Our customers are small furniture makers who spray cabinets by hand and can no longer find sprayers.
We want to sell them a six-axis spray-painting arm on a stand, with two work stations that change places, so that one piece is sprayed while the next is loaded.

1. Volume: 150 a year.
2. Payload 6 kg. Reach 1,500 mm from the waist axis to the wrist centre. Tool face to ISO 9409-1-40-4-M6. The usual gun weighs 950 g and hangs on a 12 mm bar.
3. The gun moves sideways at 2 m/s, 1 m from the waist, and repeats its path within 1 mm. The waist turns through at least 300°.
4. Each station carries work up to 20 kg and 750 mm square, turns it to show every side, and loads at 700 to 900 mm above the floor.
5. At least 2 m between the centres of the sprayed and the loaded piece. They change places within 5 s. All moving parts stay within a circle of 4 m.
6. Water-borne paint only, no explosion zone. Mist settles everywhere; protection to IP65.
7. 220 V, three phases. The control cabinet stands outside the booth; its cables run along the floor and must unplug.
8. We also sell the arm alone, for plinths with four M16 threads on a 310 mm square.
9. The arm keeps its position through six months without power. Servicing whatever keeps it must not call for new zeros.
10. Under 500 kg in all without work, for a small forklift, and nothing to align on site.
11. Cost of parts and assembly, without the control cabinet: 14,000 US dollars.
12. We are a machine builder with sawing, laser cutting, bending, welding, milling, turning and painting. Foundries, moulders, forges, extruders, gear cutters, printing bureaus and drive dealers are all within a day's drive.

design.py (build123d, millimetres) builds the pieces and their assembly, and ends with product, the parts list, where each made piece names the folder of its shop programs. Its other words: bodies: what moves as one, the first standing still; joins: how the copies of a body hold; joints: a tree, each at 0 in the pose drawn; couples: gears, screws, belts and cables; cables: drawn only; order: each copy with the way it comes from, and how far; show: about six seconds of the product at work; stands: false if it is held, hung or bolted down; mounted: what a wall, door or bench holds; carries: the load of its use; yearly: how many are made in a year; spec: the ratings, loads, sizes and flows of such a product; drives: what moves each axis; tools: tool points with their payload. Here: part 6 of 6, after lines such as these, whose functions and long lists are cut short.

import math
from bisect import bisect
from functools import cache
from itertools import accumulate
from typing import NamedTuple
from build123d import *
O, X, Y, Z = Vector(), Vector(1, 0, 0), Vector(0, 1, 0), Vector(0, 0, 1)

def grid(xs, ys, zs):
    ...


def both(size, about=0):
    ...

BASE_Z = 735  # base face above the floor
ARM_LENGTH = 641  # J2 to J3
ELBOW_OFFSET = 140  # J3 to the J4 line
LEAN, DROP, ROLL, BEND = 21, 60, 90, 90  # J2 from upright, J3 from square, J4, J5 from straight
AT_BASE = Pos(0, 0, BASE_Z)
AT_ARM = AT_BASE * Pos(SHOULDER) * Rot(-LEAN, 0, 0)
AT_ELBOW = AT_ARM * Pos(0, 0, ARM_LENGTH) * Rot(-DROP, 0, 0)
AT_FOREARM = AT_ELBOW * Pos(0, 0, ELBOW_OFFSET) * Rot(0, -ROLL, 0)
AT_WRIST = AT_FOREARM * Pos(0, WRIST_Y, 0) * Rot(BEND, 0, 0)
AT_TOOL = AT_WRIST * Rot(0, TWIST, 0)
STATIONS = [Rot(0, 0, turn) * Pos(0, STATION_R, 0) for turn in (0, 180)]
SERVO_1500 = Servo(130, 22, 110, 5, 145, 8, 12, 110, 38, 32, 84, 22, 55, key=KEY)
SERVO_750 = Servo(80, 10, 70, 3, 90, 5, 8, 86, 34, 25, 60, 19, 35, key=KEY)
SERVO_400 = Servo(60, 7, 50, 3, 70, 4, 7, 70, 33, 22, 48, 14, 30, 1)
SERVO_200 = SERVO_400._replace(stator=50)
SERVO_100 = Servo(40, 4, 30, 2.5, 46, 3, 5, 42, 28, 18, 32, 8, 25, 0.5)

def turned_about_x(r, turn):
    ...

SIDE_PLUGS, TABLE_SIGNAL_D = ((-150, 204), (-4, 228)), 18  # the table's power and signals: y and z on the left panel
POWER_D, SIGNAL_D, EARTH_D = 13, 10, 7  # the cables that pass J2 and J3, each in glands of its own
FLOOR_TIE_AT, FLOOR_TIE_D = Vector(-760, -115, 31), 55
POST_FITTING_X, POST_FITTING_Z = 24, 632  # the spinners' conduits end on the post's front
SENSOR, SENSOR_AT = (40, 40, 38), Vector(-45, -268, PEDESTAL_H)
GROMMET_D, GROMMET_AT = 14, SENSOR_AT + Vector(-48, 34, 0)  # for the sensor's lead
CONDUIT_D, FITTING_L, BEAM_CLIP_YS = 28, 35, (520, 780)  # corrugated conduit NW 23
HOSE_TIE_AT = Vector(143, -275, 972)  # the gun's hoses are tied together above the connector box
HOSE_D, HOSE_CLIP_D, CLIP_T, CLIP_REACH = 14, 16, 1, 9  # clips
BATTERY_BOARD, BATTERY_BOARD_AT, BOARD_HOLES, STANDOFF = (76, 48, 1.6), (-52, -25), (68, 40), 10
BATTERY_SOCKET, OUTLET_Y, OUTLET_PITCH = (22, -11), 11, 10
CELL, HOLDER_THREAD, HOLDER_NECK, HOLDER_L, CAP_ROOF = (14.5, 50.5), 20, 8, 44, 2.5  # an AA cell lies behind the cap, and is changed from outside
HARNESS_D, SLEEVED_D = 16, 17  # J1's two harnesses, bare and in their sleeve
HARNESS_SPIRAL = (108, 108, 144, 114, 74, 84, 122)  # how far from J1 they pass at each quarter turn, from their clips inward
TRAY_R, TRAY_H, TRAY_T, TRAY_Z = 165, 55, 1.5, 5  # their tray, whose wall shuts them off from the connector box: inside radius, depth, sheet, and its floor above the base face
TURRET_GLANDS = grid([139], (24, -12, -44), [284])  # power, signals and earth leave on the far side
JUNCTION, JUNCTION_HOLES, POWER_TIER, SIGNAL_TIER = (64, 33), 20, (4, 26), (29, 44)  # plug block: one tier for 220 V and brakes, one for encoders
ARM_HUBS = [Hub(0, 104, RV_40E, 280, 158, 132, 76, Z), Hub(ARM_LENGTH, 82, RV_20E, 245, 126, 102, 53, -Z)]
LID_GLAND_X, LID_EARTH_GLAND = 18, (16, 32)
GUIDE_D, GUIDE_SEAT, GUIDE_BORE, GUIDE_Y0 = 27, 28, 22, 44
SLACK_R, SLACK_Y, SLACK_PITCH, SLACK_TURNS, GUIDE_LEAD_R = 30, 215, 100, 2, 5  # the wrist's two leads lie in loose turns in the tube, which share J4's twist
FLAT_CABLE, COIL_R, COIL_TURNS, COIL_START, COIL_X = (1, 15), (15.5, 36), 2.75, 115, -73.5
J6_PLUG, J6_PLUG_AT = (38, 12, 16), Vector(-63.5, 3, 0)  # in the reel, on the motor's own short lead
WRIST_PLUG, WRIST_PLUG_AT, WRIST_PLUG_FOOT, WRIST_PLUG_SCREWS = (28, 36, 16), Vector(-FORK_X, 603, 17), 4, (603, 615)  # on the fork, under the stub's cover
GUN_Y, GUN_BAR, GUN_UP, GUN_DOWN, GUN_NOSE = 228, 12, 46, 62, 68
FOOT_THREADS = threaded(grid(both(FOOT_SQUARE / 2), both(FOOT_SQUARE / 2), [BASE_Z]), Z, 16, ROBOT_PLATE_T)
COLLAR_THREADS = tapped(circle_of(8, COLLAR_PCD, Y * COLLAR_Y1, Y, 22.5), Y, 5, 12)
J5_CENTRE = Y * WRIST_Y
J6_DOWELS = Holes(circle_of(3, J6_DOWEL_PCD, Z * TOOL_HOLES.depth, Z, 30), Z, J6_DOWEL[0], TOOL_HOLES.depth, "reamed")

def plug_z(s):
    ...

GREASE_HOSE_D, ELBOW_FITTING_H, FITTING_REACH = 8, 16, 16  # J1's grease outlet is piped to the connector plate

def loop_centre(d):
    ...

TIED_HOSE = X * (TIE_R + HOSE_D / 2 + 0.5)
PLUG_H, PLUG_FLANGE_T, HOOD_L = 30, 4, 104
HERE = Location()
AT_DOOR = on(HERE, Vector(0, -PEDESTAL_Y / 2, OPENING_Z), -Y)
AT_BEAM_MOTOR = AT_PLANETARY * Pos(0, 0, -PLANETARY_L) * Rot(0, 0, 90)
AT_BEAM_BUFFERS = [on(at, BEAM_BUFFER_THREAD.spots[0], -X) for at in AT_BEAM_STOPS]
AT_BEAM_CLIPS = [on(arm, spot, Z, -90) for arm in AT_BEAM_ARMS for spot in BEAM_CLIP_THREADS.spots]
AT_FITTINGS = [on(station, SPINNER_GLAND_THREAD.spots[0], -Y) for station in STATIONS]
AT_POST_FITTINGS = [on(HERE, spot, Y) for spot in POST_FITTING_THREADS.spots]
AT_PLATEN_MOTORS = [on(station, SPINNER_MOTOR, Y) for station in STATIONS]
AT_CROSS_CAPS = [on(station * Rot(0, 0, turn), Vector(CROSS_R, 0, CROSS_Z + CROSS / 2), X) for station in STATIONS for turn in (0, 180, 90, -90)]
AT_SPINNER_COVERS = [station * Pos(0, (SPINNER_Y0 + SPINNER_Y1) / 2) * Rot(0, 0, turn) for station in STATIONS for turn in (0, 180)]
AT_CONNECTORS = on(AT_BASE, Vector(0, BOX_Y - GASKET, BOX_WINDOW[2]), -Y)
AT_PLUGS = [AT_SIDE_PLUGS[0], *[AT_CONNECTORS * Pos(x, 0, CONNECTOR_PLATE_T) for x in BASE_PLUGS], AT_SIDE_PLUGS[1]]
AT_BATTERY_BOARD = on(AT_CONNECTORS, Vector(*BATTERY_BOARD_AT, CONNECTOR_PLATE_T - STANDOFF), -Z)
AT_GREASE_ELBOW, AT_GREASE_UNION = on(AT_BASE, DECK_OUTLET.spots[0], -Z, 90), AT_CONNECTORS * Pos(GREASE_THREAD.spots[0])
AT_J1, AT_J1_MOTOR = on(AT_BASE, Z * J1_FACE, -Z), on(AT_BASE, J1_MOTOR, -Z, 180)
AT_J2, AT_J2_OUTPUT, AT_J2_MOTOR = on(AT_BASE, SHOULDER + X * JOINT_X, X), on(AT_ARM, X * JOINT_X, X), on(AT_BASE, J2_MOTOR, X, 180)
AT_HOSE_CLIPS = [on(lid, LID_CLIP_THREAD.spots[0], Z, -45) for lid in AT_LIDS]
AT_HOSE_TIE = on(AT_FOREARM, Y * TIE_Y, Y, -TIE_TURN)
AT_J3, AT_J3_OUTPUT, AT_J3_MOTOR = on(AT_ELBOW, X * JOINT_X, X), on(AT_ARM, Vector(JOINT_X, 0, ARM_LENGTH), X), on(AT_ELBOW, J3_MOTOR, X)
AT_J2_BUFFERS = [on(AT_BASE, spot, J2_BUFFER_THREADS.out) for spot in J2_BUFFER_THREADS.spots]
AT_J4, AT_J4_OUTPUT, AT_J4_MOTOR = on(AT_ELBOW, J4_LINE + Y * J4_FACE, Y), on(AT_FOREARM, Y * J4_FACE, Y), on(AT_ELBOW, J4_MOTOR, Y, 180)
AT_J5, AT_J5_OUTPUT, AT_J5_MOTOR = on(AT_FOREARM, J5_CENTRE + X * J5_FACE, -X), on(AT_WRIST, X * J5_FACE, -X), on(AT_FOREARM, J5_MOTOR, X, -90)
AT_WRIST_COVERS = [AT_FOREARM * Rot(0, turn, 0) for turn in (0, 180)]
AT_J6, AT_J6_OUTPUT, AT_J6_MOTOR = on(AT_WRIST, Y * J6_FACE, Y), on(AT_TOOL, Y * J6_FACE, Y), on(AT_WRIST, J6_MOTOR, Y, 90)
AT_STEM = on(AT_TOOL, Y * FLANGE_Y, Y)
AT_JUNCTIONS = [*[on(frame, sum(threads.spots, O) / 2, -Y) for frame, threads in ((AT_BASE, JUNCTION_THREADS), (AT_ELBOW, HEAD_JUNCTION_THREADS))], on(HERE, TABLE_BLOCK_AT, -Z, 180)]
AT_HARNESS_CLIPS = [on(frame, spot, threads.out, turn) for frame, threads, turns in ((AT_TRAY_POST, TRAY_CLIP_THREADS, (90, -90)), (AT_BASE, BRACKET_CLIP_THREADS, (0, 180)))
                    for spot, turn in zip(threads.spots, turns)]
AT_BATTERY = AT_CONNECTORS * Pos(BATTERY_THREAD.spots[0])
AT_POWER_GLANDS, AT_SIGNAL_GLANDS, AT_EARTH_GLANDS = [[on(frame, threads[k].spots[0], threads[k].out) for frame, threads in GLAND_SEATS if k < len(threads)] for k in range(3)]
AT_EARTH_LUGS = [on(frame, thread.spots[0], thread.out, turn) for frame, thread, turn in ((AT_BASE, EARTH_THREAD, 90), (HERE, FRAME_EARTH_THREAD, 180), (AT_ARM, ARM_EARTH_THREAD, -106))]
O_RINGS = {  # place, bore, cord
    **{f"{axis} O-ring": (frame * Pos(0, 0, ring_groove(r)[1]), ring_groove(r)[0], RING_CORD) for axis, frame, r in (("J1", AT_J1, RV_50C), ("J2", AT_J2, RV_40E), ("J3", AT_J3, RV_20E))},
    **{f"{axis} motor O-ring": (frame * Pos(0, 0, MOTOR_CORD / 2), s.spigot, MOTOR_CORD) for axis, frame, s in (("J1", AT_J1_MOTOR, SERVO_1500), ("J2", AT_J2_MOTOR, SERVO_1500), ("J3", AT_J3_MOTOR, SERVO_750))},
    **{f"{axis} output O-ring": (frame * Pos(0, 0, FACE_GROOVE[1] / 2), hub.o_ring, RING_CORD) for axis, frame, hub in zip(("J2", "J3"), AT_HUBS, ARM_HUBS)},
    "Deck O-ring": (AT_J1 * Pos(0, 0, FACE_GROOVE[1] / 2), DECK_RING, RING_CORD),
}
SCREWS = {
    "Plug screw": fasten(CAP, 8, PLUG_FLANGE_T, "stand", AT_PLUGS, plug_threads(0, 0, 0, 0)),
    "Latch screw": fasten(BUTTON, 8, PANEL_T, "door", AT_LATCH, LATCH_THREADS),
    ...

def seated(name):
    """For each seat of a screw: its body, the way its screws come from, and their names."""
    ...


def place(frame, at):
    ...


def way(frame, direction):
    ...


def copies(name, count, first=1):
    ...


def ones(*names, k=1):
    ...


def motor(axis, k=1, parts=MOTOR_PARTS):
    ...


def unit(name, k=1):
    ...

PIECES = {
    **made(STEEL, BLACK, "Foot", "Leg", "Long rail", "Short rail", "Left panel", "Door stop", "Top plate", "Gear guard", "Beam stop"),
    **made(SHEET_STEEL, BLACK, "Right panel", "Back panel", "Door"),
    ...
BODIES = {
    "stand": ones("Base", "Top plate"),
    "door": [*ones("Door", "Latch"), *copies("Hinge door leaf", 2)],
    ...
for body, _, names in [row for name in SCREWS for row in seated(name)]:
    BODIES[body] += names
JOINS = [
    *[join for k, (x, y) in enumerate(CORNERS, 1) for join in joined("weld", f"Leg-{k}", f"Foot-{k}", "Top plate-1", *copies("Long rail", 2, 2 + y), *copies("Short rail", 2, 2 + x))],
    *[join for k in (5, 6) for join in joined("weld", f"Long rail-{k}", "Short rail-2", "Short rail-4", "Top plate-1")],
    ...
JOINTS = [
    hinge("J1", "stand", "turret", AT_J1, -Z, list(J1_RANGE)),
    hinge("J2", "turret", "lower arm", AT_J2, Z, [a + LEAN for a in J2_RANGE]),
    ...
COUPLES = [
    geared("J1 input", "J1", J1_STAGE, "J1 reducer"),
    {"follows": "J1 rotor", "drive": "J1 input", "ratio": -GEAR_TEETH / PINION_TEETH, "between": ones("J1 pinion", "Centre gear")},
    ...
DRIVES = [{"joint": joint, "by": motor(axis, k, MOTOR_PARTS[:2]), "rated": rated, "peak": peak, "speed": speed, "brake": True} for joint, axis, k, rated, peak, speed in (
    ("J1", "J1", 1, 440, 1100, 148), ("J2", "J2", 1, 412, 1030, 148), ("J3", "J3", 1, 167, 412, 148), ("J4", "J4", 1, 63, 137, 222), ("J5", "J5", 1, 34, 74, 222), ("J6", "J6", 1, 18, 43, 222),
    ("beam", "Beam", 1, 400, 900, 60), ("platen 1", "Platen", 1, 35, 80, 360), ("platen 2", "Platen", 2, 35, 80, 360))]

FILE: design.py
# ---------------------------------------------------------------- order of assembly
def put(names, frame=HERE, out=Z, travel=60):
    return {"put": names if isinstance(names, list) else [names], "from": way(frame, out), "travel": travel}


def first(*names):
    return {"put": list(names)}


def led(names, frame, *moves):
    return {"put": names if isinstance(names, list) else [names], "path": [way(frame, move) for move in moves]}


def drive(name, *which, travel=0):
    return [{"put": names, "from": out, "travel": travel or SCREWS[name].length + 2} for k, (_, out, names) in enumerate(seated(name)) if not which or k in which]


def group(name, *steps):
    return {"group": name, "steps": list(steps)}

def glands(k):
    """At the turret, the two lids or the elbow's head."""
    return [put(f"{name} gland-{k}", places[k - 1], Z, 12) for name, places in (("Harness", AT_POWER_GLANDS), ("Signal", AT_SIGNAL_GLANDS), ("Earth", AT_EARTH_GLANDS)) if k <= len(places)]


def plug(k):
    names = ones("Power plug housing", "Power plug hood") if k == 2 else ones("Plug housing", "Plug hood", k=k - (k > 2))
    return [put(names, AT_PLUGS[k - 1], Z, 20), *drive("Plug screw", k - 1)]


def sealed(axis, frame, parts=2):
    return [first(*unit(f"{axis} reducer")[:parts]), put(f"{axis} O-ring-1", frame, -Z, 40)]


def ringed(axis, frame):
    return [put(f"{axis} motor O-ring-1", frame, Z, 60)] if f"{axis} motor O-ring" in O_RINGS else []


def hub_fittings(axis):
    return put(ones(f"{axis} output O-ring", f"{axis} dowel"), AT_J2, -Z, 25)


def earthed(k, travel):
    return [put(f"Earth lug-{k}", AT_EARTH_LUGS[k - 1], Z, travel), *drive("Earth screw", k - 1)]


def geared_motor(axis, frame):
    return group(f"{axis} motor", first(*motor(axis)), *ringed(axis, frame), put(f"{axis} reducer input-1", frame, Z, 55), *drive(f"{axis} input screw"))


def covered(name, frame, out, travel):
    return [put(f"{name} gasket-1", frame, out, travel), put(f"{name} cover-1", frame, out, travel), *drive(f"{name} cover screw")]


def spinner(k):
    station = STATIONS[k - 1]
    return [group(f"platen drive {k}", first(*unit("Platen gearbox", k)), put(motor("Platen", k), station, -Y, 40), *drive("Platen motor screw", k - 1), *drive("Platen input screw", k - 1, travel=35)),
            led(f"@platen drive {k}", station, -Z * 20, X * 200), *drive("Platen gearbox screw", k - 1), put(f"Conduit fitting-{k}", station, -Y, 12),
            *[step for n in (2 * k - 1, 2 * k) for step in (group(f"spinner cover {n}", first(f"Spinner cover-{n}"), put(f"Spinner gasket-{n}", AT_SPINNER_COVERS[n - 1], -X, 30)),
                                                            put(f"@spinner cover {n}", AT_SPINNER_COVERS[n - 1], X))], *drive("Spinner cover screw", 2 * k - 2, 2 * k - 1),
            group(f"cross {k}", first(f"Platen hub-{k}"), put(f"Cross bar-{k}"), put(copies("Cross arm", 2, 2 * k - 1))), put(f"@cross {k}"), *drive("Platen hub screw", k - 1),
            *[put(f"Cross cap-{n + 1}", AT_CROSS_CAPS[n], Z, 20) for n in range(4 * k - 4, 4 * k)], put(f"Platen board-{k}"), *drive("Platen board screw", k - 1)]


ORDER = [
    group("beam drive", first(*unit("Beam gearbox")), put(motor("Beam"), HERE, -Z), *drive("Beam motor screw"), *drive("Beam input screw", travel=40), put("Beam pinion-1"), *drive("Beam pinion screw")),
    group("pedestal", first(*copies("Foot", 4)), put(copies("Leg", 4)), put(["Long rail-1", "Long rail-3"], travel=420), put(["Short rail-1", "Short rail-3"], travel=420),
          put(ones("Left panel", "Right panel", "Back panel", "Door stop"), travel=380), put(["Long rail-2", "Long rail-4"]), put(["Short rail-2", "Short rail-4"]), put(copies("Long rail", 2, 5)),
          put("Top plate-1"), put(copies("Beam stop", 2)), put("Gear guard-1"), put("Door-1", AT_DOOR), put(copies("Hinge frame leaf", 2) + copies("Hinge door leaf", 2), AT_DOOR),
          led("Door foam-1", HERE, X * 30, Y * 100, -Z * 420), put(ones("Latch", "Latch handle"), AT_DOOR), *[led(names, HERE, Y * 100, -Z * 400) for names in (copies("Latch screw", 2), "Latch tongue-1", "Tongue screw-1")],
          put("@beam drive", HERE, -Z, 580), *drive("Beam gearbox screw"), *earthed(2, 60), put("Plug block-3", HERE, -Z), *drive("Table plug block screw")),
    first("@pedestal"), put("Grommet-1"), put("Guard plug-1", HERE, X, 10), *[put(f"Beam buffer-{k}", at, Z, 12) for k, at in enumerate(AT_BEAM_BUFFERS, 1)],
    put(ones("Slewing inner ring", "Slewing gear ring")), put("Beam sensor-1"), *drive("Sensor screw"),
    group("beam", first("Beam hub-1"), put(["Beam lug-1", *copies("Sensor target", 2)], HERE, -Z),
          *[step for k, station in enumerate(STATIONS, 1) for step in (put(f"Beam arm-{k}", station, Y, 100), put(f"Spinner frame-{k}"))]),
    put("@beam"), *drive("Beam hub screw"), *drive("Beam hub plug"),
    *[put(f"Beam cap-{k}", station, Y) for k, station in enumerate(STATIONS, 1)], put(copies("Conduit clip", 4)), *drive("Clip screw", 0, 1, 2, 3),
    group("post", first("Post flange-1"), put("Post-1")), put("@post"), *drive("Post screw"), put(copies("Post nut", 8), HERE, -Z, 20),
    put("Window bush-1", HERE, -Y, 40), put(copies("Conduit fitting", 2, 3), HERE, Y, 20), put(copies("Post dowel", 2)), put("Robot plate-1"), *drive("Robot plate screw"), put(copies("Base dowel", 2)),
    *spinner(1), *spinner(2),
    *plug(1), *plug(4),
    group("wrist", first("Wrist body-1"), put(ones("Stub bearing outer ring", "Stub bearing inner ring"), AT_WRIST, -X, 20)),
    geared_motor("J2", AT_J2), geared_motor("J3", AT_J3), geared_motor("J6", AT_J6),
    group("J6 drive", first("J6 adapter-1"), put("@J6 motor", AT_J6, -Z, 30), *drive("J6 motor screw"), put(unit("J6 reducer")[:2], AT_J6, Z, 30)),
    group("J5 drive", first(*motor("J5")), put("J5 motor plate-1", AT_J5_MOTOR, Z, 35), *drive("Belt motor screw", 1), put("Pulley-2", AT_J5_MOTOR, Z, 25), *drive("Pulley screw", 1)),
    group("forearm", first("Forearm-1"), put("@wrist", AT_FOREARM, Y, 120), put(unit("J5 reducer"), AT_FOREARM, X, 40), *drive("J5 case screw"),
          *drive("J5 output screw", travel=90), put("J5 stub-1", AT_FOREARM, -X, 30), *drive("Stub screw"),
          put("@J6 drive", AT_WRIST, Y, 145), *drive("J6 case screw"), put("Nose seal-1", AT_WRIST, Y, 12), put("Tool flange-1", AT_WRIST, Y, 15),
          put(copies("J6 dowel", len(J6_DOWELS.spots)), AT_WRIST, Y, 20), *drive("Tool flange screw"), put("Tool dowel-1", AT_WRIST, Y, 10),
          put("@J5 drive", AT_FOREARM, X, 115), *drive("J5 plate screw"), put("Pulley-3", AT_FOREARM, X, 20), *drive("Pulley screw", 2),
          {"put": ["J5 belt-1"], "in_place": "wound"},  # an endless belt, slipped over its open pulleys and tensioned by the motor plate's slots
          group("reel", first("Cable reel-1"), put("J6 plug-1", AT_WRIST, -X, 42)), put("@reel", AT_WRIST, -X, 45), *drive("Reel screw"), put("Wrist plug-1", AT_FOREARM, -X, 20), *drive("Wrist plug screw"),
          *[step for k, at in enumerate(AT_WRIST_COVERS, 1) for step in (put(f"Wrist gasket-{k}", at, X, 35), put(f"Wrist cover-{k}", at, X, 35))], *drive("Wrist cover screw")),
    group("J3 reducer", *sealed("J3", AT_J3)),
    group("J4 reducer", first(*unit("J4 reducer")), put("Hollow pulley-1", AT_J4, -Z, 10), *drive("Hollow pulley screw")),
    group("J4 drive", first(*motor("J4")), put("J4 motor plate-1", AT_J4_MOTOR, Z, 35), *drive("Belt motor screw", 0), put("Pulley-1", AT_J4_MOTOR, Z, 25), *drive("Pulley screw", 0)),
    group("elbow", first("Elbow housing-1"), put("@J3 reducer", AT_J3, Z, 130), *drive("J3 case screw"), put("J3 stop dog-1", AT_J3, Z, 35), *drive("J3 dog screw"),
          *drive("Elbow grease plug"), put("@J3 motor", AT_J3, -Z, 240), *drive("J3 motor screw"),
          put("@J4 reducer", AT_J4, Z, 75), *drive("J4 case screw"),
          put("J4 belt-1", AT_J4, -Z, 155), put("@J4 drive", AT_J4, -Z, 155), *drive("J4 plate screw"),  # the belt hangs on the hollow pulley; the motor's pulley enters it and is then pushed down
          put("J4 flange-1", AT_J4, Z, 20), *drive("J4 flange screw"), put("Forearm dowel-1", AT_J4, Z, 12), put("Cable guide-1", AT_J4, Z, 110), put("Plug block-2", AT_J4, -Z, 130), *drive("Head plug block screw"), *glands(4),
          *covered("Elbow", AT_ELBOW, -X, 45), *covered("Head", AT_ELBOW, -Y, 20)),
    group("J1 reducer", *sealed("J1", AT_J1, 3), put("Centre gear-1", travel=20), *drive("Centre gear screw")),
    group("J1 drive", first(*motor("J1")), *ringed("J1", AT_J1_MOTOR), put("J1 pinion-1", HERE, -Z, 45), *drive("J1 pinion screw")),
    group("J2 reducer", *sealed("J2", AT_J2)),
    group("connectors", first("Connector plate-1"), put(copies("Standoff", 4), AT_CONNECTORS, Z, 12), put("Battery board-1", AT_CONNECTORS, -Z, 10), *drive("Battery board screw"),
          put("Battery holder-1", AT_CONNECTORS, -Z, 20), put("Grease union-1", AT_CONNECTORS, Z, 20), *plug(2), *plug(3)),
    group("base", first("Base-1"), put("Deck O-ring-1", travel=90), *drive("Deck plug")),
    group("harness tray", first("Harness tray floor-1"), put("Harness tray post-1", travel=20), put("Harness tray wall-1", travel=80),
          *[led(name, HERE, -X * 30, Z * 80) for name in ("Harness clip-1", "Clip screw-7", "Harness clip-2", "Clip screw-8")]),
    group("stop pin", first("J1 stop pin-1"), put("J1 buffer-1", travel=75)),
    group("lower arm", first("Lower arm-1"), hub_fittings("J2"), hub_fittings("J3"), put(copies("J3 stop pad", 2), AT_J3, -Z, 35), *drive("Arm grease plug")),
    group("hood", first("Hood-1"), put("Hood seal-1", HERE, Y, 10)),
    group("robot", first("Turret-1"), put("Pipe seal-1", HERE, -Z), put(ones("Gear bearing outer ring", "Gear bearing inner ring"), HERE, -Z), put("@stop pin", HERE, -Z, 45),
          put("@J1 reducer", HERE, -Z), *drive("J1 case screw"), *drive("Turret grease plug"),
          put("Harness bracket-1", travel=330), *drive("Bracket screw", travel=330), put("Plug block-1", travel=230), *drive("Turret plug block screw"),
          *[led(name, HERE, -Y * 70, Z * 250) for name in ("Harness clip-3", "Clip screw-9", "Harness clip-4", "Clip screw-10")],
          put("@J1 drive", travel=370), *drive("J1 motor screw"), *glands(1),
          put("@base", HERE, -Z, 90), *drive("J1 output screw"), put("Cable pipe-1", HERE, -Z, 230), *earthed(1, 100), put("Grease elbow-1", HERE, -Z, 100),
          put("@harness tray", HERE, -Z, 100), *drive("Tray screw"),  # with the spiral laid in it; its ends are fed up the pipe and out through the connector box
          put("Connector gasket-1", AT_CONNECTORS), put("@connectors", AT_CONNECTORS), *drive("Connector plate screw"),
          put("@J2 reducer", AT_J2, Z, 180), *drive("J2 case screw"), put("@J2 motor", AT_J2, -Z, 280), *drive("J2 motor screw"), put(copies("J2 buffer", 2), AT_J2_BUFFERS[0], Z, 15),
          put("@lower arm", AT_J2, Z, 70), put("J2 pressure ring-1", AT_J2, Z, 100), *drive("J2 output screw"),
          put("@elbow", AT_J3, -Z, 35), put("J3 pressure ring-1", AT_J3, Z, 70), *drive("J3 output screw"), *earthed(3, 110),
          put(ones("Shoulder lid gasket", "Elbow lid gasket"), AT_J2), put(ones("Shoulder lid", "Elbow lid"), AT_J2), *drive("Lid screw"), *glands(2), *glands(3), put(copies("Hose clip", 2), AT_J2), *drive("Clip screw", 4, 5),
          put("@forearm", AT_J4, Z, 20), *[led(f"Forearm screw-{k}", AT_FOREARM, Y * 22, Vector(p.X, 0, p.Z)) for k, p in enumerate(COLLAR_THREADS.spots, 1)],
          put("Hood gasket-1", travel=220), put("@hood", travel=220), *drive("Hood screw"), *covered("Shoulder", HERE, -X, 100)),
    put("@robot"), *[led(f"Foot {name}-{k}", HERE, Z * 48, Vector(p.X, p.Y, 0)) for name in ("washer", "screw") for k, p in enumerate(FOOT_THREADS.spots, 1)],
    put("Gun stem-1", AT_STEM, Z, 20), *drive("Gun stem screw"), put("Gun clamp-1", AT_STEM, Z, 30), *drive("Stem clamp screw"), put("Spray gun-1", AT_TOOL, Z, 90), *drive("Gun clamp screw"),
    put("Battery-1", AT_BATTERY, Z, 50), put("Battery cap-1", AT_BATTERY, Z, 16), {"put": ["Hose tie-1"], "in_place": "tied"}, put(copies("Cabinet", 2)),
]


# ---------------------------------------------------------------- cables
def cable(d, finish, start, end, *runs):
    """Runs are (body, frame, points); start and end are the ways of its two ends, in the first and the last frame."""
    spots = [(body, Vector(place(frame, p))) for body, frame, *points in runs for p in points]
    ways = [((b - a).normalized() / (b - a).length + (c - b).normalized() / (c - b).length).normalized() for (_, a), (_, b), (_, c) in zip(spots, spots[1:], spots[2:])]
    ways = [way(runs[0][1], start), *[way(HERE, w) for w in ways], way(runs[-1][1], end)]
    return {"d": d, "finish": finish, "through": [[body, list(p), w] for (body, p), w in zip(spots, ways)]}


def laid(d, finish, *runs):
    """Runs are (body, frame, corners); the cable goes straight from corner to corner, and round each as widely as its neighbours allow."""
    bodies, spots = zip(*[(body, Vector(place(frame, p))) for body, frame, *corners in runs for p in corners])
    ways = [(b - a).normalized() for a, b in zip(spots, spots[1:])]
    turns = [0, *[math.radians(u.get_angle(v)) for u, v in zip(ways, ways[1:])], 0]
    radii = [(b - a).length / max(math.tan(p / 2) + math.tan(q / 2), 1e-9) for a, b, p, q in zip(spots, spots[1:], turns, turns[1:])]
    through = [(bodies[0], spots[0], ways[0])]
    for k, (u, v) in enumerate(zip(ways, ways[1:]), 1):
        r, inward = (min(radii[k - 1:k + 1]), (v - u * u.dot(v)).normalized()) if turns[k] > 0.002 else (0, O)
        count = math.ceil(turns[k] / 0.4) or 1
        for t in (turns[k] * n / count for n in range(count + 1)):
            p = spots[k] + (u * (math.sin(t) - math.tan(turns[k] / 2)) + inward * (1 - math.cos(t))) * r
            if min((p - through[-1][1]).length, (p - spots[-1]).length) > 1:
                through.append((bodies[k], p, u * math.cos(t) + inward * math.sin(t)))
    return {"d": d, "finish": finish, "through": [[body, place(HERE, p), way(HERE, w)] for body, p, w in (*through, (bodies[-1], spots[-1], ways[-1]))]}


def socket(s, x=0, out=0):
    return x, s.side / 2 - 1 + out, plug_z(s)


def along_beam(k):
    """Through an arm's two clips into the fitting of its spinner."""
    return [*[("beam", at, *[loop_centre(CONDUIT_D) + Y * y for y in ys]) for at, ys in zip(AT_BEAM_CLIPS[2 * k - 2:], ([0], (7, 40)))], ("beam", AT_FITTINGS[k - 1], Z * (FITTING_L + 30), Z * FITTING_L, Z * 10)]


def through_clip(k, side):
    return "lower arm", AT_HOSE_CLIPS[k - 1], *[loop_centre(HOSE_CLIP_D) + Y * y for y in both(7 * side)]


def into_hood(k):
    return "stand", AT_PLUGS[k - 1], Z * (HOOD_L + 40), Z * (HOOD_L + 26)


def behind_plug(k, y=0):
    return "stand", AT_PLUGS[k - 1], (0, y, -14)


def on_block(k, *points):
    return (("turret", "elbow", "stand")[k - 1], AT_JUNCTIONS[k - 1], *points)


def held(body, k, *ys):
    return body, AT_HARNESS_CLIPS[k - 1], *[loop_centre(HARNESS_D) + Y * y for y in ys]


def in_tray(k):
    """The corners of a harness's spiral, from its clip on the post down to the floor and inward; the second harness lies on the first."""
    clip = Vector(place(AT_HARNESS_CLIPS[k - 1], loop_centre(HARNESS_D))) - Z * BASE_Z
    corners = [Vector(a, b, TRAY_Z + (k - 0.5) * SLEEVED_D).rotate(Axis.Z, 90 * n) for n, (a, b) in enumerate(zip(HARNESS_SPIRAL, HARNESS_SPIRAL[1:]), 1)]
    return "stand", AT_BASE, clip + Y * HARNESS_SPIRAL[0], *corners


def up_the_pipe(k, x, *corners):
    """From the spiral's last corner, at x, into the cable pipe."""
    return "stand", AT_BASE, (x, -HARNESS_SPIRAL[-1], TRAY_Z + (k - 0.5) * SLEEVED_D), *corners


def bundled(d, turn):
    """From the cabinet along the floor and through the tie."""
    spot = FLOOR_TIE_AT + turned_about_x((FLOOR_TIE_D - d) / 2, turn)
    return "stand", HERE, spot - X * 240, spot - X * 30, spot + X * 10


def tie(at, along, d):
    """A cable tie round a bundle."""
    across = along.cross(Z).normalized()
    start = across.cross(along.normalized())
    return cable(3, HOSE, across, across, ("stand", HERE, *[at + start.rotate(Axis(O, along), turn) * (d / 2 + 1.5) for turn in range(0, 361, 45)]))


def over_j2(glands, turn_x, bulge, *sag):
    """Out of the turret, under the shelf, round the loop that twists with J2, and into the lower arm."""
    return [("turret", glands[0], Z * (turn_x - TURRET_GLANDS[0].X), Z * -8, Z * 25, Z * 64), ("turret", AT_BASE, *[(ARM_HUBS[0].lid_x + bulge, y, z) for y, z in sag]),
            ("lower arm", glands[1], Z * bulge, Z * 25, Z * 2)]


def arm_harness(d, finish, tier, glands, y, turn_x, *loop):
    """One of the two cables of J3 to J6, from the turret's plug block to the elbow's; y is its side of the lower arm."""
    end = (JUNCTION[0] / 2, -16, tier)
    return laid(d, finish, on_block(1, end, (turn_x, -16, tier)), *over_j2(glands, turn_x, *loop),
                ("lower arm", AT_ARM, (236, y, 0), (250, y, 100), (250, y, 160), (232, y - 6, 460), (217, y * 0.8, 560), (212, y, ARM_LENGTH)),
                ("lower arm", glands[2], Z * 6, Z * 25, Z * 100), ("elbow", glands[3], Z * 281, Z * 25, Z * 4, Z * -6), on_block(2, (end[0] + 9, -16, tier), end))


def over_j4(side, y):
    """From the back of the elbow's head, at y, through the cable guide and round the loose turns; the two leads lie on opposite sides."""
    corners = [Vector(0, SLACK_Y + SLACK_PITCH * n / 4, side * SLACK_R * math.sqrt(2)).rotate(Axis.Y, 90 * n) for n in range(4 * SLACK_TURNS + 1)]
    return [("elbow", AT_ELBOW, (-side * GUIDE_LEAD_R, y, ELBOW_OFFSET)), ("forearm", AT_FOREARM, *grid([0], (GUIDE_Y0, SLACK_Y - SLACK_PITCH / 2), [side * GUIDE_LEAD_R]), *corners)]


def j6_coil():
    """The flat cable: from the fork's plug in a spiral to the reel's core, and through its slit to the plug inside."""
    (inner, outer), count = COIL_R, round(COIL_TURNS * 12)
    spiral = [J5_CENTRE + X * COIL_X + turned_about_x(inner + (outer - inner) * (k / count) ** 1.2, BEND + COIL_START + 30 * k) for k in range(count, -1, -1)]
    return cable(FLAT_CABLE[0], LEAD_FLAT, Y, -Z, ("forearm", AT_FOREARM, (COIL_X, WRIST_PLUG_AT.Y + WRIST_PLUG[1] / 2, WRIST_PLUG_AT.Z), *spiral),
                 ("wrist", AT_WRIST, (COIL_X, 0, 13.6), (COIL_X, J6_PLUG_AT.Y, J6_PLUG[2] / 2)))


CONDUIT, LEAD_ORANGE, LEAD_GREEN, LEAD_EARTH, LEAD_FLAT, HOSE = "black rubber", "#d86a14 plastic", "#2c8a3c plastic", "#b8c030 plastic", "#8c9094 plastic", "#dcdcd4 plastic"
BOARD_SOCKETS, CELL_SOCKET_TOP, LUG_END = BATTERY_BOARD[2] + 7, BATTERY_BOARD[2] + 11, (18, 0, 2)
POWER, SIGNAL, BLOCK_IN, BLOCK_OUT = sum(POWER_TIER) / 2, sum(SIGNAL_TIER) / 2, 6 - JUNCTION[1], SIGNAL_TIER[1]
# The control cabinet stands outside the booth, with the 25 A mains breaker and a fuse for each drive and each 24 V rail.
#   Its stop circuit opens the drives' contactor, drops all brakes and shuts the gun's trigger valve, which opens only while the booth's extraction runs.
#   A lockable switch cuts the power of motors and brakes alone, for changing the arm's cell; the drives' own supply, which feeds the encoders, stays on.
#   This is a general-purpose arm with gasketed housings, for water-borne paint; it has no Ex rating, and solvent paint needs a hazardous-area design.
# Motors, 220 V 3-phase from one servo drive each, rated and peak: J1 and J2 8 and 24 A, J3 and beam 4 and 12 A, J4 and platens 2.6 and 8 A, J5 1.6 and 5 A, J6 1 and 3 A.
#   Arm: power cable, power plug (J1 and J2 on 6 poles of 40 A, J3 and J4 on 6 of 16 A, J5 and J6 on 6 of 10 A), J1 power harness. J1 and J2 branch from it to their
#   motors, in 2.5 mm2; J3 to J6 go on through the turret's plug block, the 13 mm cable (18 x 0.75 mm2) and the elbow's plug block to their leads.
#   J6 goes on through the wrist plug, the screened flat cable (12 cores: phases, earth, brake, encoder) and the J6 plug; the flat cable is changed without the motor.
#   Table: its own power cable, side plug (13 of its 40 poles of 16 A), the pedestal's plug block, and a hybrid lead to each of its three motors.
# Brakes, 24 V 4 A from the cabinet's supply, one relay each, with a common return for the arm and one for the table; they share the motors' plugs and leads.
# Arm encoders, 5 V 1.2 A from the drives, 6 cores each: signal cable, second base plug (36 of its 40 poles), J1 signal harness. J1 and J2 branch from it to their
#   encoders' sockets in screened 6 mm leads; J3 to J6 go on through the blocks' signal plugs (24 poles) and the screened 10 mm cable.
# Their back-up, 3.6 V 0.4 mA: battery, its holder's lead, battery board with fuse and diode, J1 signal harness. The cell is changed with the drives switched on.
# Table encoders (18 cores, backed up in the cabinet) and beam sensor (24 V 20 mA, 3 cores, to a controller input): table signal cable,
#   second side plug (21 of its 40 poles, keyed apart from the first), the pedestal block's signal plug, leads.
# Earth: lugs on pedestal and base, from their plugs; a lug in the lower arm, by a 4 mm2 lead of its own from the turret's plug block;
#   turret, elbow, forearm, wrist and beam through the earth cores of the motors bolted to them.
# Harnesses are pulled in with their contacts crimped on, and the contacts are then clicked into their plugs.
# The gun's hoses (atomising air 8, paint 6, trigger air 4) run free in their clips and draw slack from the floor; they are drawn as one
CABLES = [
    cable(24, CONDUIT, X, -Z, bundled(24, 150), ("stand", HERE, (-680, -134, 72), (-620, -145, 160)), into_hood(1)),
    cable(TABLE_SIGNAL_D, CONDUIT, X, -Z, bundled(TABLE_SIGNAL_D, 70), ("stand", HERE, (-675, -94, 75), (-644, -56, 138), (-613, -19, 202)), into_hood(4)),
    cable(TABLE_SIGNAL_D, LEAD_GREEN, -Z, Y, behind_plug(4), ("stand", HERE, (-300, -20, 250), (-195, -55, 400), (-187, -15, 468)), on_block(3, (-13, BLOCK_IN, SIGNAL))),
    cable(14, LEAD_ORANGE, -Z, Y, behind_plug(1), ("stand", HERE, (-290, -125, 255), (-220, -80, 430), (-213, -15, 492)), on_block(3, (13, BLOCK_IN, POWER))),
    cable(22, CONDUIT, X, -Z, bundled(22, -113), ("stand", HERE, (-600, -95, 12), (-440, -35, 16), (-200, -15, 110), (-50, 0, 330), (-16, 5, 540), (-16, -15, 615), (-15, -68, 648), (-15, -100, 652),
                                                  (0, -219, 676), (22, -400, 686), (22, -468, 753)), into_hood(2)),
    cable(18, CONDUIT, X, -Z, bundled(18, -38), ("stand", HERE, (-600, -72, 10), (-440, -10, 14), (-180, 12, 100), (-15, 15, 330), (16, 5, 540), (16, -15, 615), (16, -68, 648), (16, -100, 652),
                                                 (50, -219, 676), (80, -400, 686), (80, -468, 753)), into_hood(3)),
    cable(10, LEAD_ORANGE, Z, -Y, on_block(3, (14, -16, BLOCK_OUT)), ("stand", HERE, (-190, 90, 340), (0, 150, 270), (110, 84, 268)), ("stand", AT_BEAM_MOTOR, socket(SERVO_750))),
    cable(5, CONDUIT, Z, X, on_block(3, (26, -16, BLOCK_OUT)), ("stand", HERE, (-245, -20, 400), (-150, -170, 420), (-98, -230, 460), GROMMET_AT - Z * 20, GROMMET_AT + Z * 5, (-88, -258, 546),
                                                                SENSOR_AT + Vector(-SENSOR[0] / 2, 0, 21))),
    *[cable(8, LEAD_ORANGE, Z, Z, on_block(3, (socket_x, -16, BLOCK_OUT)), ("stand", HERE, (-150, y, 410), (x - 50, y, 420), (x, 42, 500), (x, 42, 595), (x, 54, 622)), ("stand", at, Z * -9, Z * 10))
      for at, socket_x, x, y in zip(AT_POST_FITTINGS, (-6, -22), both(-POST_FITTING_X), (68, 52))],
    # 1130 of conduit lie between the post and the first clip: the loop winds on to the post as the beam swings, and needs 1000 at its end, bent to R 100
    laid(CONDUIT_D, CONDUIT, ("stand", AT_POST_FITTINGS[0], Z * 10, Z * FITTING_L), ("stand", HERE, (POST_FITTING_X, 224, POST_FITTING_Z), (250, 221, 607), (462, 214, 600)),
         ("beam", HERE, (462, 430, 600), (250, 422, 604)), ("beam", AT_BEAM_CLIPS[0], loop_centre(CONDUIT_D) - Y * 100), *along_beam(1)),
    laid(CONDUIT_D, CONDUIT, ("stand", AT_POST_FITTINGS[1], Z * 10, Z * FITTING_L), ("stand", HERE, (-POST_FITTING_X, 226, POST_FITTING_Z), (-255, 205, 608), (-290, -10, 607)),
         ("beam", HERE, (-175, -190, 607)), ("beam", AT_BEAM_CLIPS[2], loop_centre(CONDUIT_D) - Y * 160), *along_beam(2)),  # this one unwinds
    *[cable(8, LEAD_ORANGE, -Z, -Y, ("beam", fitting, Z * 10, Z * -9), ("beam", at, (0, 54, -140), (0, 52, -122), socket(SERVO_400))) for fitting, at in zip(AT_FITTINGS, AT_PLATEN_MOTORS)],
    # J1's harnesses are PUR torsion cables, rated for 180 degrees a metre each way. From the tray's clips to the turret's they share a greased two-pocket sleeve,
    # in which each is free to twist. Their spiral of two turns has room in the tray to open and close by J1's whole range
    laid(HARNESS_D, LEAD_ORANGE, behind_plug(2), ("stand", AT_PLUGS[1], Z * -50), ("stand", AT_BASE, (94, -112, 63)), held("stand", 1, -42, -7, 7),
         in_tray(1), up_the_pipe(1, 49, (85, -38, 18), (26, 8, 56), (1, -7, 103), (7, -9, 164)),
         ("turret", AT_BASE, (10, -2, 228)), held("turret", 4, 36, 7, -7, -28), on_block(1, (13, BLOCK_IN - 21, POWER), (13, BLOCK_IN, POWER))),
    laid(HARNESS_D, LEAD_GREEN, behind_plug(3), ("stand", AT_PLUGS[2], Z * -50), ("stand", AT_BASE, (109, -101, 75)), held("stand", 2, 42, 7, -7),
         in_tray(2), up_the_pipe(2, 67, (95, -18, 31), (24, 26, 51), (-11, 6, 98), (-8, 0, 161)),
         ("turret", AT_BASE, (-7, 0, 232)), held("turret", 3, -34, -7, 7, 28), on_block(1, (-13, BLOCK_IN - 21, SIGNAL), (-13, BLOCK_IN, SIGNAL))),
    cable(GREASE_HOSE_D, HOSE, X, Z, ("stand", AT_GREASE_ELBOW, (FITTING_REACH, 0, ELBOW_FITTING_H)), ("stand", AT_BASE, (-38, -110, 80), (-40, -176, 80), (-42, -208, 100)), ("stand", AT_GREASE_UNION, Z * -FITTING_REACH)),
    cable(4, LEAD_EARTH, -Z, -X, behind_plug(2, -30), ("stand", AT_BASE, (14, -190, 70), (4, -130, 86)), ("stand", AT_EARTH_LUGS[0], LUG_END)),
    cable(4, LEAD_EARTH, -Z, -X, behind_plug(1, 36), ("stand", HERE, (-320, -130, 300), (-280, -65, 470)), ("stand", AT_EARTH_LUGS[1], LUG_END)),
    laid(EARTH_D, LEAD_EARTH, on_block(1, (22, -5, POWER), (22, 28, POWER)), ("turret", AT_BASE, (86, 5, 452)), *over_j2(AT_EARTH_GLANDS, 86, 90, (305, 185), (245, 360)),
         ("lower arm", AT_EARTH_GLANDS[1], Z * -90), ("lower arm", AT_EARTH_LUGS[2], (LUG_END[0], 0, 4))),
    laid(3, "#b02820 plastic", ("stand", AT_BATTERY, Z * -HOLDER_L, Z * -(HOLDER_L + 15)), ("stand", AT_BATTERY_BOARD, (*BATTERY_SOCKET, 40), (*BATTERY_SOCKET, CELL_SOCKET_TOP))),
    *[cable(2.5, LEAD_GREEN, Z, Z, ("stand", AT_BATTERY_BOARD, (k * OUTLET_PITCH, OUTLET_Y, BOARD_SOCKETS)), ("stand", AT_CONNECTORS, (-5, 3 * k - 35, -45), (55, 3 * k - 30, -44)), behind_plug(3, 3 * k - 28))
      for k in (-2.5, -1.5, -0.5, 0.5, 1.5, 2.5)],
    # Above their clips the two harnesses each give off a plugged branch to J1's motor and one to J2's
    laid(10, LEAD_ORANGE, ("turret", AT_BASE, (13, 43, 320)), ("turret", AT_J1_MOTOR, socket(SERVO_1500, -10, 66), socket(SERVO_1500, -10))),
    laid(6, LEAD_GREEN, ("turret", AT_BASE, (-13, 43, 320), (-13, 43, 330), (-26, 4, 362)), ("turret", AT_J1_MOTOR, socket(SERVO_1500, 14, 24), socket(SERVO_1500, 14))),
    laid(10, LEAD_ORANGE, ("turret", AT_BASE, (13, 43, 320), (13, 44, 378), (-76, 42, 378), (-68, 115, 320)), ("turret", AT_J2_MOTOR, socket(SERVO_1500, 10, 40), socket(SERVO_1500, 10))),

    laid(6, LEAD_GREEN, ("turret", AT_BASE, (-13, 43, 320), (-13, 43, 345), (-54, 38, 345), (-50, 115, 337)), ("turret", AT_J2_MOTOR, socket(SERVO_1500, -6, 30), socket(SERVO_1500, -6))),
    # What passes J2, J3 and J4 is torsion cable of the same rating as J1's; its glands and plugs are closed with each axis in the middle of its range
    arm_harness(POWER_D, CONDUIT, POWER, AT_POWER_GLANDS, LID_GLAND_X, 77, 130, (300, 240), (300, 355)),
    arm_harness(SIGNAL_D, CONDUIT, SIGNAL, AT_SIGNAL_GLANDS, -LID_GLAND_X, 72, 108, (240, 245), (285, 330)),
    laid(9, LEAD_ORANGE, on_block(2, (-22, -16, BLOCK_OUT), (-22, -16, BLOCK_OUT + 34)), ("elbow", AT_ELBOW, (-44, -38, 105)), ("elbow", AT_J3_MOTOR, socket(SERVO_750, -8, 20), socket(SERVO_750, -8))),
    cable(8, LEAD_ORANGE, Z, -Y, on_block(2, (-8, -16, BLOCK_OUT)), ("elbow", AT_ELBOW, (-20, -42, 160), (-10, -70, 134)), ("elbow", AT_J4_MOTOR, socket(SERVO_400))),
    laid(8, LEAD_ORANGE, on_block(2, (22, -16, BLOCK_OUT), (22, -16, BLOCK_OUT + 14)), ("elbow", AT_ELBOW, (55, -39, 173), (44, -74, 159)), *over_j4(-1, -73),
         ("forearm", AT_FOREARM, (-25, 497, -6), (-57, 509, -10), (-87, 572, -44), (-73, 598, -4)), ("forearm", AT_J5_MOTOR, socket(SERVO_200, 0, 15), socket(SERVO_200))),
    laid(7, LEAD_ORANGE, on_block(2, (8, -16, BLOCK_OUT), (8, -16, BLOCK_OUT + 10)), ("elbow", AT_ELBOW, (19, -29, 167), (70, -78, 214)), *over_j4(1, -85),
         ("forearm", AT_FOREARM, (-25, 492, 6), (-68, 516, 12), *[WRIST_PLUG_AT + Vector(-WRIST_PLUG[0] / 2, -WRIST_PLUG[1] / 2 - y, 0) for y in (25, 0)])),
    # J5 winds the flat cable from 2.6 to 3.4 turns; it would lie hard on the core at 3.9, and it never bends tighter than the core's R 15 where it moves
    j6_coil(),
    laid(7, LEAD_ORANGE, ("wrist", AT_WRIST, J6_PLUG_AT + X * J6_PLUG[0] / 2, (-SERVO_100.side / 2 - 3.5, J6_PLUG_AT.Y, 0)), ("wrist", AT_J6_MOTOR, (0, SERVO_100.side / 2 + 3.5, plug_z(SERVO_100) + 4))),
    cable(HOSE_D, HOSE, X, Y, bundled(HOSE_D, 15), ("stand", HERE, (-600, -50, 20), (-400, 25, 20), (-150, 40, 200), (0, 28, 440), (0, 22, 600), (0, -35, 668), (0, -100, 676), (70, -230, 694), (122, -380, 740),
                                                    (120, -385, 860), (130, -332, 940), HOSE_TIE_AT),
          ("turret", HERE, (160, -218, 1000), (212, -58, 1068), (262, 8, 1112), (297, 85, 1152)), through_clip(1, -1), ("lower arm", AT_ARM, (304, 18, 115), (308, 22, 250), (287, 2, 430), (264, -8, 555)), through_clip(2, 1),
          ("lower arm", AT_ARM, (248, 92, 635), (190, 132, 590)), ("forearm", HERE, (90, 505, 1630), (-10, 508, 1565)), ("forearm", AT_HOSE_TIE, *[TIED_HOSE + Z * z for z in both(10)]),
          ("forearm", HERE, (5, 529, 1311), (32, 535, 1191)), ("flange", HERE, (30, 560, 1089), (-39, 580, 1038), (-113, 605, 1090)),
          ("flange", AT_TOOL, (-8, GUN_Y - 34, GUN_UP - 4))),
    tie(FLOOR_TIE_AT, X, FLOOR_TIE_D), tie(HOSE_TIE_AT, Vector(1, 4, 2), HOSE_D),
]

product = {
    "name": "Six-axis spray-painting arm with two-station swing table",
    "yearly": 150,
    "pieces": PIECES,
    "bodies": BODIES,
    "joins": JOINS,
    "joints": JOINTS,
    "couples": COUPLES,
    "drives": DRIVES,
    "tools": [{"on": "Tool flange-1", "at": place(AT_STEM, O), "payload_kg": 6}],
    "cables": CABLES,
    "order": ORDER,
    "show": [
        {"move": {"J1": 14, "J2": 5, "J3": 3, "J4": 18, "J5": -8, "J6": -14}, "seconds": 0.5},
        {"move": {"J1": -30, "J2": 2, "J3": 3, "J4": -32, "J5": 6, "J6": -10}, "seconds": 0.8},
        {"move": {"J1": 14, "J2": -12, "J3": 14, "J4": 18, "J5": -12, "J6": 8, "platen 1": 90}, "seconds": 1},
        {"move": {"J1": -30, "J2": 10, "J3": 12, "J4": -32, "J5": 14, "J6": -42, "platen 1": 180}, "seconds": 1},
        {"move": {"J1": -18, "J2": 24, "J3": 52, "J4": -10, "J5": -30, "J6": -115, "platen 1": 270}, "seconds": 1},
        {"move": {"beam": -180, "J1": 0, "J2": 20, "J3": 6, "J4": 0, "J5": 0, "J6": -26, "platen 2": 90}, "seconds": 4.5},
    ],
    "carries": [{"on": [board], "newtons": 200} for board in copies("Platen board", 2)],
    "stands": False,
    "mounted": copies("Foot", 4),  # each by a floor anchor M16
    "spec": {
        "grams": 418000,
        "volts": 220,
        "mates": [["Tool flange-1", "PCD 40"], ["Base-1", "holes 310"]],
    },
}
